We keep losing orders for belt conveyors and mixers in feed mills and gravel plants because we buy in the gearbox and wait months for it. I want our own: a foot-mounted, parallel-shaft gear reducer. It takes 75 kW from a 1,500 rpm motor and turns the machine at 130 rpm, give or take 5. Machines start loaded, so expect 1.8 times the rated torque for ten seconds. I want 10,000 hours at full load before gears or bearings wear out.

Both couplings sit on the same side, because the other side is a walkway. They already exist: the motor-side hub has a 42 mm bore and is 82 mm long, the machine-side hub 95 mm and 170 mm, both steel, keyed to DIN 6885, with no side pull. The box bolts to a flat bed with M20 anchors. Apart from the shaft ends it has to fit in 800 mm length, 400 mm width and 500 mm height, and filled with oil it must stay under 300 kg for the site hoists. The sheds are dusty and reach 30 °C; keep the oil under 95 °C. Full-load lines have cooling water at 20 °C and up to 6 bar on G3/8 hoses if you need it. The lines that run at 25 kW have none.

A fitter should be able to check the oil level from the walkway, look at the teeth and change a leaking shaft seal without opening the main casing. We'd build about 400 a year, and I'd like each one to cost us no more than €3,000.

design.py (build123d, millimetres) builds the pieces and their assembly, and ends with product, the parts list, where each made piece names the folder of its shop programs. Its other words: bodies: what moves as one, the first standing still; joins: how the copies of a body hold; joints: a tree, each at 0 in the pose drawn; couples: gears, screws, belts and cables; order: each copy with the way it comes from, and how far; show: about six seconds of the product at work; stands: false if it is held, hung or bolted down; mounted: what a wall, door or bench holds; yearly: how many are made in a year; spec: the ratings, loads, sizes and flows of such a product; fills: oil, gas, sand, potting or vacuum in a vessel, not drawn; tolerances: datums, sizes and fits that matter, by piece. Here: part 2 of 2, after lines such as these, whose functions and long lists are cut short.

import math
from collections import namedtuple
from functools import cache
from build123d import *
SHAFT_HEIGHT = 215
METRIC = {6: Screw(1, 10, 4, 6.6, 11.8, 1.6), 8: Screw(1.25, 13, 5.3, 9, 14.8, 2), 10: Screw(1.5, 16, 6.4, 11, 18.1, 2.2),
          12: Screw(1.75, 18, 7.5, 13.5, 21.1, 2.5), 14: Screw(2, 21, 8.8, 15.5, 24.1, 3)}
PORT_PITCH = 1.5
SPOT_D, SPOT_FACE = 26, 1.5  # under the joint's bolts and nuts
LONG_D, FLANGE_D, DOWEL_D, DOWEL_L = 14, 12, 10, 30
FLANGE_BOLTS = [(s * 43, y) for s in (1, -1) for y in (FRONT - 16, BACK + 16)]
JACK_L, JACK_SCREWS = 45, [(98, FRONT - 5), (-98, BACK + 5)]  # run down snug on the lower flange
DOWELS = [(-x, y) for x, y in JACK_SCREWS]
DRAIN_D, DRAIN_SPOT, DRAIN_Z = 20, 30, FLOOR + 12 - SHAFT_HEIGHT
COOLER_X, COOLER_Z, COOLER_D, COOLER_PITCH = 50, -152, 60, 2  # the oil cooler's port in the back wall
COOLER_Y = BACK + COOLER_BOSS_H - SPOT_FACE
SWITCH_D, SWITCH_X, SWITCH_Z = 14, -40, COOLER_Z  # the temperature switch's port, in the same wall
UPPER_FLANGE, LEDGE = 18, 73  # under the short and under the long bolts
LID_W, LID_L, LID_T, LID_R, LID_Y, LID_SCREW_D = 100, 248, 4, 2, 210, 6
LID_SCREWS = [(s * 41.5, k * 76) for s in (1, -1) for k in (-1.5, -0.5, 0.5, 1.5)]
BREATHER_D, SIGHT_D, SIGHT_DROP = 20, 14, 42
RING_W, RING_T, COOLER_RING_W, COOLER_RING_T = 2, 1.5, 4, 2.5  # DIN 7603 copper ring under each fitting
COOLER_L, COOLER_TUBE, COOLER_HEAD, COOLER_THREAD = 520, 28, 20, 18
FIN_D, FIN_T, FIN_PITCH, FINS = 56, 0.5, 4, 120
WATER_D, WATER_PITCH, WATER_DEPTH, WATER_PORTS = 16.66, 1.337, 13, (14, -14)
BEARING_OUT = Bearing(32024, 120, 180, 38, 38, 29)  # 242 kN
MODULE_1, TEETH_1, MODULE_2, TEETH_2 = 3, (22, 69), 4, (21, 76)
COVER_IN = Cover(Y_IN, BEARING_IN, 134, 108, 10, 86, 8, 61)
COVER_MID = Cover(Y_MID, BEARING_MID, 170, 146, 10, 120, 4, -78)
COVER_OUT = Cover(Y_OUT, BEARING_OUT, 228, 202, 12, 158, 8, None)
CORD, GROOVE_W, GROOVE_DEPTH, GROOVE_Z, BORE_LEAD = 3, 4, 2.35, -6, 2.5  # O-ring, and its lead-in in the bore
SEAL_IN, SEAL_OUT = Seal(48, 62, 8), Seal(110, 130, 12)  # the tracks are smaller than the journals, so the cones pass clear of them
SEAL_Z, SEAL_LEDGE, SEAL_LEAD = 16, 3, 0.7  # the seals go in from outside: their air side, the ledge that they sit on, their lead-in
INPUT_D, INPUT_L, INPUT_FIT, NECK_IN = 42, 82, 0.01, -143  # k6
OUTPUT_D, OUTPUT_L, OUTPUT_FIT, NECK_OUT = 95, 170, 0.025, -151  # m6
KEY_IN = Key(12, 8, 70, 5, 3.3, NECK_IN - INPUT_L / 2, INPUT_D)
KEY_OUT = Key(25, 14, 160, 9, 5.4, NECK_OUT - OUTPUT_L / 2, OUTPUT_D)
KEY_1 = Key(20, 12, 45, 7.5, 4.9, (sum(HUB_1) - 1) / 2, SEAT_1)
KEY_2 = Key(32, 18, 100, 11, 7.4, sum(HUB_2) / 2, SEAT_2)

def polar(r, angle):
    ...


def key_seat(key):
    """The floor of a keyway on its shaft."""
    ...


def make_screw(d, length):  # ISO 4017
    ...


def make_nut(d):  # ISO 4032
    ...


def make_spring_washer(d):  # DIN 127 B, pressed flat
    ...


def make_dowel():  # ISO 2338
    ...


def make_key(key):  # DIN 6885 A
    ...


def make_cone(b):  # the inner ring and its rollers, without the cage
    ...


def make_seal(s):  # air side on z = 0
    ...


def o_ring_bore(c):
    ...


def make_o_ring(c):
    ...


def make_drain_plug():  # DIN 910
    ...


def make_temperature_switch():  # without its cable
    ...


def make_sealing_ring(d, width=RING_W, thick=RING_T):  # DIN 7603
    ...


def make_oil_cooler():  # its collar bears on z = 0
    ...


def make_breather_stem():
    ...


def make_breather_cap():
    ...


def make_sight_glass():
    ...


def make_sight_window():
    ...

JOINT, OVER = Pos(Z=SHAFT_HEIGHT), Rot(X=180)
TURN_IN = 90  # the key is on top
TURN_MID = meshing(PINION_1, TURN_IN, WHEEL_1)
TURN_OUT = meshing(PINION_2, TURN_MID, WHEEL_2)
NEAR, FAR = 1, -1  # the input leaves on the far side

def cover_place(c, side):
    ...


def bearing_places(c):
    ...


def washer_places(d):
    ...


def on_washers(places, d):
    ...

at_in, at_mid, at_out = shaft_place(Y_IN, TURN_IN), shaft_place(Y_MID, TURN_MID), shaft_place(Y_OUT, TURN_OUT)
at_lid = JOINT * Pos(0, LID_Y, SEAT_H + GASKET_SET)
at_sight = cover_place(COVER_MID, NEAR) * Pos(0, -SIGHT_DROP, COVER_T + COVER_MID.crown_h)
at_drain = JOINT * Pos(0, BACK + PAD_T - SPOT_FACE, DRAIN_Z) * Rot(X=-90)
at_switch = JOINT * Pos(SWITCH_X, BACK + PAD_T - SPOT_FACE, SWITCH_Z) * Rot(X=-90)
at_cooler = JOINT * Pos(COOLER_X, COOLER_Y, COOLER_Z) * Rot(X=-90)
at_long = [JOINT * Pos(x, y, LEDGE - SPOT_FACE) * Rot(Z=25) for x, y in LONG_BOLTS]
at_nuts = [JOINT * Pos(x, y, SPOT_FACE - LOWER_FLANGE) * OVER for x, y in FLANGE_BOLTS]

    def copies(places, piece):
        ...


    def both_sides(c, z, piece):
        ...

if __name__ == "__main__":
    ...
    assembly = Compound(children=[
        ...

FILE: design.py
        *copies(bearing_places(COVER_OUT), make_cone(BEARING_OUT)),  # Output bearing cone
        cover_place(COVER_IN, FAR) * Pos(Z=SEAL_Z) * OVER * make_seal(SEAL_IN),  # Input seal-1
        cover_place(COVER_OUT, FAR) * Pos(Z=SEAL_Z) * OVER * make_seal(SEAL_OUT),  # Output seal-1
        *both_sides(COVER_IN, GROOVE_Z, make_o_ring(COVER_IN)),  # Input O-ring
        *both_sides(COVER_MID, GROOVE_Z, make_o_ring(COVER_MID)),  # Intermediate O-ring
        *both_sides(COVER_OUT, GROOVE_Z, make_o_ring(COVER_OUT)),  # Output O-ring
        at_in * key_seat(KEY_IN) * make_key(KEY_IN),  # Input key-1
        at_mid * key_seat(KEY_1) * make_key(KEY_1),  # First wheel key-1
        at_out * key_seat(KEY_2) * make_key(KEY_2),  # Output wheel key-1
        at_out * key_seat(KEY_OUT) * make_key(KEY_OUT),  # Output key-1
        *copies([JOINT * Pos(x, y, UPPER_FLANGE - 2 - DOWEL_L) for x, y in DOWELS], make_dowel()),  # Dowel
        *copies(at_long, make_spring_washer(LONG_D)),  # Spring washer M14
        *copies(on_washers(at_long, LONG_D), make_screw(LONG_D, 100)),  # Long bolt
        *copies([JOINT * Pos(x, y, UPPER_FLANGE - SPOT_FACE) for x, y in FLANGE_BOLTS], make_screw(FLANGE_D, 50)),  # Flange bolt
        *copies(on_washers(at_nuts, FLANGE_D), make_nut(FLANGE_D)),  # Flange nut
        *copies([JOINT * Pos(x, y, JACK_L) for x, y in JACK_SCREWS], make_screw(FLANGE_D, JACK_L)),  # Jacking screw
        *copies(washer_places(10), make_spring_washer(10)),  # Spring washer M10
        *copies(washer_places(12) + at_nuts, make_spring_washer(12)),  # Spring washer M12
        *copies(on_washers(washer_places(10), 10), make_screw(10, 30)),  # Cover screw M10
        *copies(on_washers(washer_places(12), 12), make_screw(12, 35)),  # Cover screw M12
        *copies([at_lid * Pos(x, y, LID_T) for x, y in LID_SCREWS], make_screw(LID_SCREW_D, 16)),  # Lid screw
        at_lid * Pos(Z=LID_T) * make_sealing_ring(BREATHER_D),  # Breather ring-1
        at_lid * Pos(Z=LID_T + RING_T) * make_breather_stem(),  # Breather stem-1
        at_lid * Pos(Z=LID_T + RING_T) * make_breather_cap(),  # Breather cap-1
        at_sight * make_sealing_ring(SIGHT_D),  # Sight glass ring-1
        at_sight * Pos(Z=RING_T) * make_sight_glass(),  # Sight glass-1
        at_sight * Pos(Z=RING_T) * make_sight_window(),  # Sight glass window-1
        at_drain * make_sealing_ring(DRAIN_D),  # Drain ring-1
        at_drain * Pos(Z=RING_T) * make_drain_plug(),  # Drain plug-1
        at_switch * make_sealing_ring(SWITCH_D),  # Switch ring-1
        at_switch * Pos(Z=RING_T) * make_temperature_switch(),  # Temperature switch-1
        at_cooler * make_sealing_ring(COOLER_D, COOLER_RING_W, COOLER_RING_T),  # Cooler ring-1
        at_cooler * Pos(Z=COOLER_RING_T) * make_oil_cooler(),  # Oil cooler-1
    ])


def made(name, material, finish):
    return {name: {"folder": name.lower().replace(" ", "_"), "material": material, "finish": finish}}


def bought(name, what, material, finish, **more):
    return {name: {"bought": what, "material": material, "finish": finish, **more}}


def port(d, length):
    return [{"male": True, "d": d, "pitch": PORT_PITCH, "from": [0, 0, 0], "to": [0, 0, -length]}]


def named(piece, first, last=None):
    return [f"{piece}-{k}" for k in range(first, (last or first) + 1)]


def put(names, way, travel):
    return {"put": names if isinstance(names, list) else [names], "from": way, "travel": travel}


def bearing_steps(line, travel):
    return [put([f"{line} bearing cup-{k}", f"{line} bearing cone-{k}"], [s, 0, 0], t) for k, s, t in ((1, NEAR, 50), (2, FAR, travel))]


def key_way(turn):
    return [0, *polar(1, turn)]


BLUE, STEEL, IRON, GEAR_STEEL = "#0f7fd0 paint", "ground steel", "cast iron", "case-hardening steel 20MnCr5"
LINES = {"Input": COVER_IN, "Intermediate": COVER_MID, "Output": COVER_OUT}
COVER_NAMES = {"Input cover": (COVER_IN, NEAR), "Input seal cover": (COVER_IN, FAR), "Oil level cover": (COVER_MID, NEAR),
               "Intermediate cover": (COVER_MID, FAR), "Output cover": (COVER_OUT, NEAR), "Output seal cover": (COVER_OUT, FAR)}
KEYS = {"Input key": (KEY_IN, "Input"), "First wheel key": (KEY_1, "Intermediate"), "Output wheel key": (KEY_2, "Output"), "Output key": (KEY_OUT, "Output")}
RATIO_1, RATIO_2 = TEETH_1[0] / TEETH_1[1], TEETH_2[0] / TEETH_2[1]
WATTS, RPM, EFFICIENCY = 75000, 1500, 0.96  # at the input shaft
TORQUE_IN = round(WATTS / (RPM * math.pi / 30))
TORQUE_OUT = round(EFFICIENCY * TORQUE_IN / (RATIO_1 * RATIO_2))

pieces = {}
for name in ("Lower housing", "Upper housing"):
    pieces |= made(name, IRON, BLUE)
for name in COVER_NAMES:
    pieces |= made(name, IRON, BLUE)
for name in ("Input shaft", "Intermediate shaft", "First wheel", "Output wheel"):
    pieces |= made(name, GEAR_STEEL, STEEL)
pieces |= made("Output shaft", "alloy steel 42CrMo4", STEEL) | made("Lid", "mild steel S235", BLUE) | made("Lid gasket", "rubber NBR", "blue rubber")
pieces |= made("Breather boss", "mild steel S235", BLUE) | made("Output spacer", "steel C45", "bright steel")
for line, c in LINES.items():
    b = c.bearing
    pieces |= made(f"{line} shim", "steel DC01", BLUE)
    pieces |= {f"{line} O-ring": {"bought": f"ORING {o_ring_bore(c)}x{CORD}", "material": "rubber NBR"}}
    for ring in ("cup", "cone"):
        pieces |= bought(f"{line} bearing {ring}", f"taper roller bearing {b.name}, {b.bore} x {b.od} x {b.width}", "bearing steel 100Cr6", STEEL)
for name, s in (("Input seal", SEAL_IN), ("Output seal", SEAL_OUT)):
    pieces |= bought(name, f"rotary shaft seal {s.bore} x {s.od} x {s.width}, type AS, nbr", "rubber NBR", "black rubber")
for name, (k, _) in KEYS.items():
    pieces |= bought(name, f"parallel key DIN6885 A {k.width} x {k.height} x {k.length}, steel C45", "steel C45", "bright steel")
for d in (10, 12, 14):
    pieces |= bought(f"Spring washer M{d}", f"spring lock washer M{d}, DIN 127 B, {d + 0.2} x {METRIC[d].washer_d} x {METRIC[d].washer_t}", "spring steel", BLUE)
# Bolts and screws are of class 8.8
for name, what in {"Long bolt": "ISO4017 M14x100", "Flange bolt": "ISO4017 M12x50", "Flange nut": "ISO4032 M12", "Jacking screw": f"ISO4017 M12x{JACK_L}", "Lid screw": "ISO4017 M6x16",
                   "Cover screw M10": "ISO4017 M10x30", "Cover screw M12": "ISO4017 M12x35", "Dowel": "ISO2338 10x30"}.items():
    pieces[name] = {"bought": what, "finish": BLUE}
pieces |= bought("Breather stem", "gearbox breather M20x1.5", "mild steel S235", BLUE, threads=port(BREATHER_D, 12))
pieces |= bought("Breather cap", "gearbox breather M20x1.5", "mild steel S235", "black paint")
pieces |= bought("Sight glass", "oil sight glass M14x1.5", "brass C360", "nickel", threads=port(SIGHT_D, 11))
pieces |= bought("Sight glass window", "oil sight glass M14x1.5", "glass", "clear")
pieces |= bought("Drain plug", "screw plug DIN910 M20x1.5, steel, hexagon head 19", "mild steel S235", "zinc steel", threads=port(DRAIN_D, 14))
pieces |= bought("Temperature switch", "oil temperature switch M14x1.5, opens at 91 C within 3 K, with cable", "brass C360", "nickel", threads=port(SWITCH_D, 14))
for name, d, finish in (("Drain ring", DRAIN_D, "copper"), ("Sight glass ring", SIGHT_D, "copper"), ("Breather ring", BREATHER_D, BLUE), ("Switch ring", SWITCH_D, "copper")):
    pieces |= bought(name, f"flat sealing ring DIN 7603 {d} x {d + 2 * RING_W} x {RING_T}, copper, for M{d}", "copper", finish)
pieces |= bought("Cooler ring", f"flat sealing ring DIN 7603 {COOLER_D} x {COOLER_D + 2 * COOLER_RING_W} x {COOLER_RING_T}, copper, for M{COOLER_D}", "copper", "copper")
pieces |= bought("Oil cooler", f"screw-in oil cooler M{COOLER_D}x{COOLER_PITCH}, finned tube {FIN_D} x {COOLER_L}, water G3/8, 6 bar, 30 W/K", "copper", "copper",
                 threads=[{"male": True, "d": COOLER_D, "pitch": COOLER_PITCH, "from": [0, 0, 0], "to": [0, 0, -COOLER_THREAD - COOLER_RING_T]},
                          *[{"male": False, "d": WATER_D, "pitch": WATER_PITCH, "from": [0, y, COOLER_HEAD], "to": [0, y, COOLER_HEAD - WATER_DEPTH]} for y in WATER_PORTS]])
WATER_IN, WATER_OUT = ([COOLER_X, COOLER_Y + COOLER_RING_T + COOLER_HEAD, SHAFT_HEIGHT + COOLER_Z - y] for y in WATER_PORTS)

X, Y, Z = [1, 0, 0], [0, 1, 0], [0, 0, 1]
gear_train = [
    {"group": "input", "steps": [{"put": ["Input shaft-1"]}, *bearing_steps("Input", 160)]},
    {"group": "intermediate", "steps": [{"put": ["Intermediate shaft-1"]}, put("First wheel key-1", key_way(TURN_MID), 20), put("First wheel-1", X, 110),
                                        *bearing_steps("Intermediate", 50)]},
    {"group": "output", "steps": [{"put": ["Output shaft-1"]}, put("Output wheel key-1", key_way(TURN_OUT), 25), put("Output wheel-1", [-1, 0, 0], 380),
                                  put("Output spacer-1", [-1, 0, 0], 270), *bearing_steps("Output", 260)]},
    {"group": "gears", "steps": [{"put": ["@intermediate"]}, put("@input", [0, -1, 0], 60), put("@output", Y, 100)]}]
cover_steps = []
for k, (name, (c, side)) in enumerate(COVER_NAMES.items()):
    line, n, way = list(LINES)[k // 2], k % 2 + 1, [side, 0, 0]
    sealed = [put(f"{line} seal-1", way, 210)] if "seal" in name else []
    size, first = f"M{c.screw}", 6 * (k % 4) + 1
    cover_steps += [{"group": name, "steps": [{"put": [f"{name}-1"]}, put(f"{line} shim-{n}", [-side, 0, 0], 15), put(f"{line} O-ring-{n}", [-side, 0, 0], 10)]},
                    put(f"@{name}", way, 220 if sealed else 20),
                    put(named(f"Spring washer {size}", first, first + 5), way, 15), put(named(f"Cover screw {size}", first, first + 5), way, 45), *sealed]

product = {
    "name": "Two-stage parallel-shaft helical gear reducer",
    "yearly": 400,
    "pieces": pieces,
    "bodies": {"housing": ["Lower housing-1"],
               "input": ["Input shaft-1", "Input key-1", *named("Input bearing cone", 1, 2)],
               "intermediate": ["Intermediate shaft-1", "First wheel-1", "First wheel key-1", *named("Intermediate bearing cone", 1, 2)],
               "output": ["Output shaft-1", "Output wheel-1", "Output wheel key-1", "Output key-1", "Output spacer-1", *named("Output bearing cone", 1, 2)]},
    # Wheels are warmed to 180 C at most, cones to 100 C, and shrunk on; seals and dowels are sold over size, and drawn at their nominal size
    "joins": [["First wheel-1", "Intermediate shaft-1", "press"], ["Output wheel-1", "Output shaft-1", "press"],
              ["Breather boss-1", "Lid-1", "weld"],  # a fillet weld all round, from below
              ["Input seal-1", "Input seal cover-1", "press"], ["Output seal-1", "Output seal cover-1", "press"],
              *[[f"{line} bearing cone-{k}", f"{line} shaft-1", "press"] for line in LINES for k in (1, 2)],
              *[[f"{name}-1", f"{line} shaft-1", "press"] for name, (_, line) in KEYS.items()],
              *[[dowel, "Lower housing-1", "press"] for dowel in named("Dowel", 1, 2)]],
    "joints": [{"name": line.lower(), "type": "hinge", "on": "housing", "moves": line.lower(), "at": [0, c.y, SHAFT_HEIGHT], "axis": X} for line, c in LINES.items()],
    "couples": [{"follows": "intermediate", "drive": "input", "ratio": -RATIO_1, "between": ["First wheel-1", "Input shaft-1"]},
                {"follows": "output", "drive": "intermediate", "ratio": -RATIO_2, "between": ["Output wheel-1", "Intermediate shaft-1"]}],
    # The joint takes anaerobic sealant, which stays liquid in the gutter, and the lid screws thread locker, neither of them drawn
    "order": [{"put": ["Lower housing-1"]}, *gear_train, put("@gears", Z, 180), put(named("Dowel", 1, 2), Z, 20), put("Upper housing-1", Z, 180),
              put(named("Spring washer M14", 1, 8), Z, 140), put(named("Long bolt", 1, 8), Z, 240), put(named("Flange bolt", 1, 4), Z, 70),
              put(named("Spring washer M12", 13, 16), [0, 0, -1], 65), put(named("Flange nut", 1, 4), [0, 0, -1], 65), put(named("Jacking screw", 1, 2), Z, 30),
              *cover_steps,
              put("Sight glass ring-1", X, 10), put(["Sight glass-1", "Sight glass window-1"], X, 20), put("Drain ring-1", Y, 10), put("Drain plug-1", Y, 25),
              put("Cooler ring-1", Y, 10), put("Oil cooler-1", Y, COOLER_L + 10),
              put("Switch ring-1", Y, 10), put("Temperature switch-1", Y, 40),
              {"group": "lid", "steps": [{"put": ["Lid-1"]}, put("Breather boss-1", [0, 0, -1], 10)]},
              put("Lid gasket-1", Z, 10), put("@lid", Z, 35), put(named("Lid screw", 1, 8), Z, 25),
              put("Breather ring-1", Z, 10), put(["Breather stem-1", "Breather cap-1"], Z, 25),
              put("Input key-1", key_way(TURN_IN), 20), put("Output key-1", key_way(TURN_OUT), 20)],
    "show": [{"move": {"input": 2400}, "seconds": 6, "steady": True}],
    "fills": [{"in": "Lower housing-1", "of": "mineral oil", "litres": 15.5}],
    "tolerances": {"together": [["Lower housing", "Upper housing"]]},  # the dowel holes are reamed through both flanges, and the halves stay a pair
    "stands": False,
    "mounted": ["Lower housing-1"],  # anchor bolts, couplings and their guards belong to the site
    "spec": {"mates": [["Input shaft-1", f"keyed shaft {INPUT_D}"], ["Output shaft-1", f"keyed shaft {OUTPUT_D}"],
                       *[["Oil cooler-1", "G3/8 port", at, Y] for at in (WATER_IN, WATER_OUT)]],
             "watts": WATTS,
             "flows": [{"of": "water", "bar": 6, "bore": 8, **{way: [x, y - 3, z] for way, (x, y, z) in (("in", WATER_IN), ("out", WATER_OUT))}}],
             "work": [{"drive": "input", "by": "motor", "out": "output", "travel": round(360 * RATIO_1 * RATIO_2), "newtons": 1000 * TORQUE_OUT, "rated": 1000 * TORQUE_IN}],
             "loads": [{"joint": "input", "newton_metres": TORQUE_IN}, {"joint": "output", "newton_metres": TORQUE_OUT}]},
}
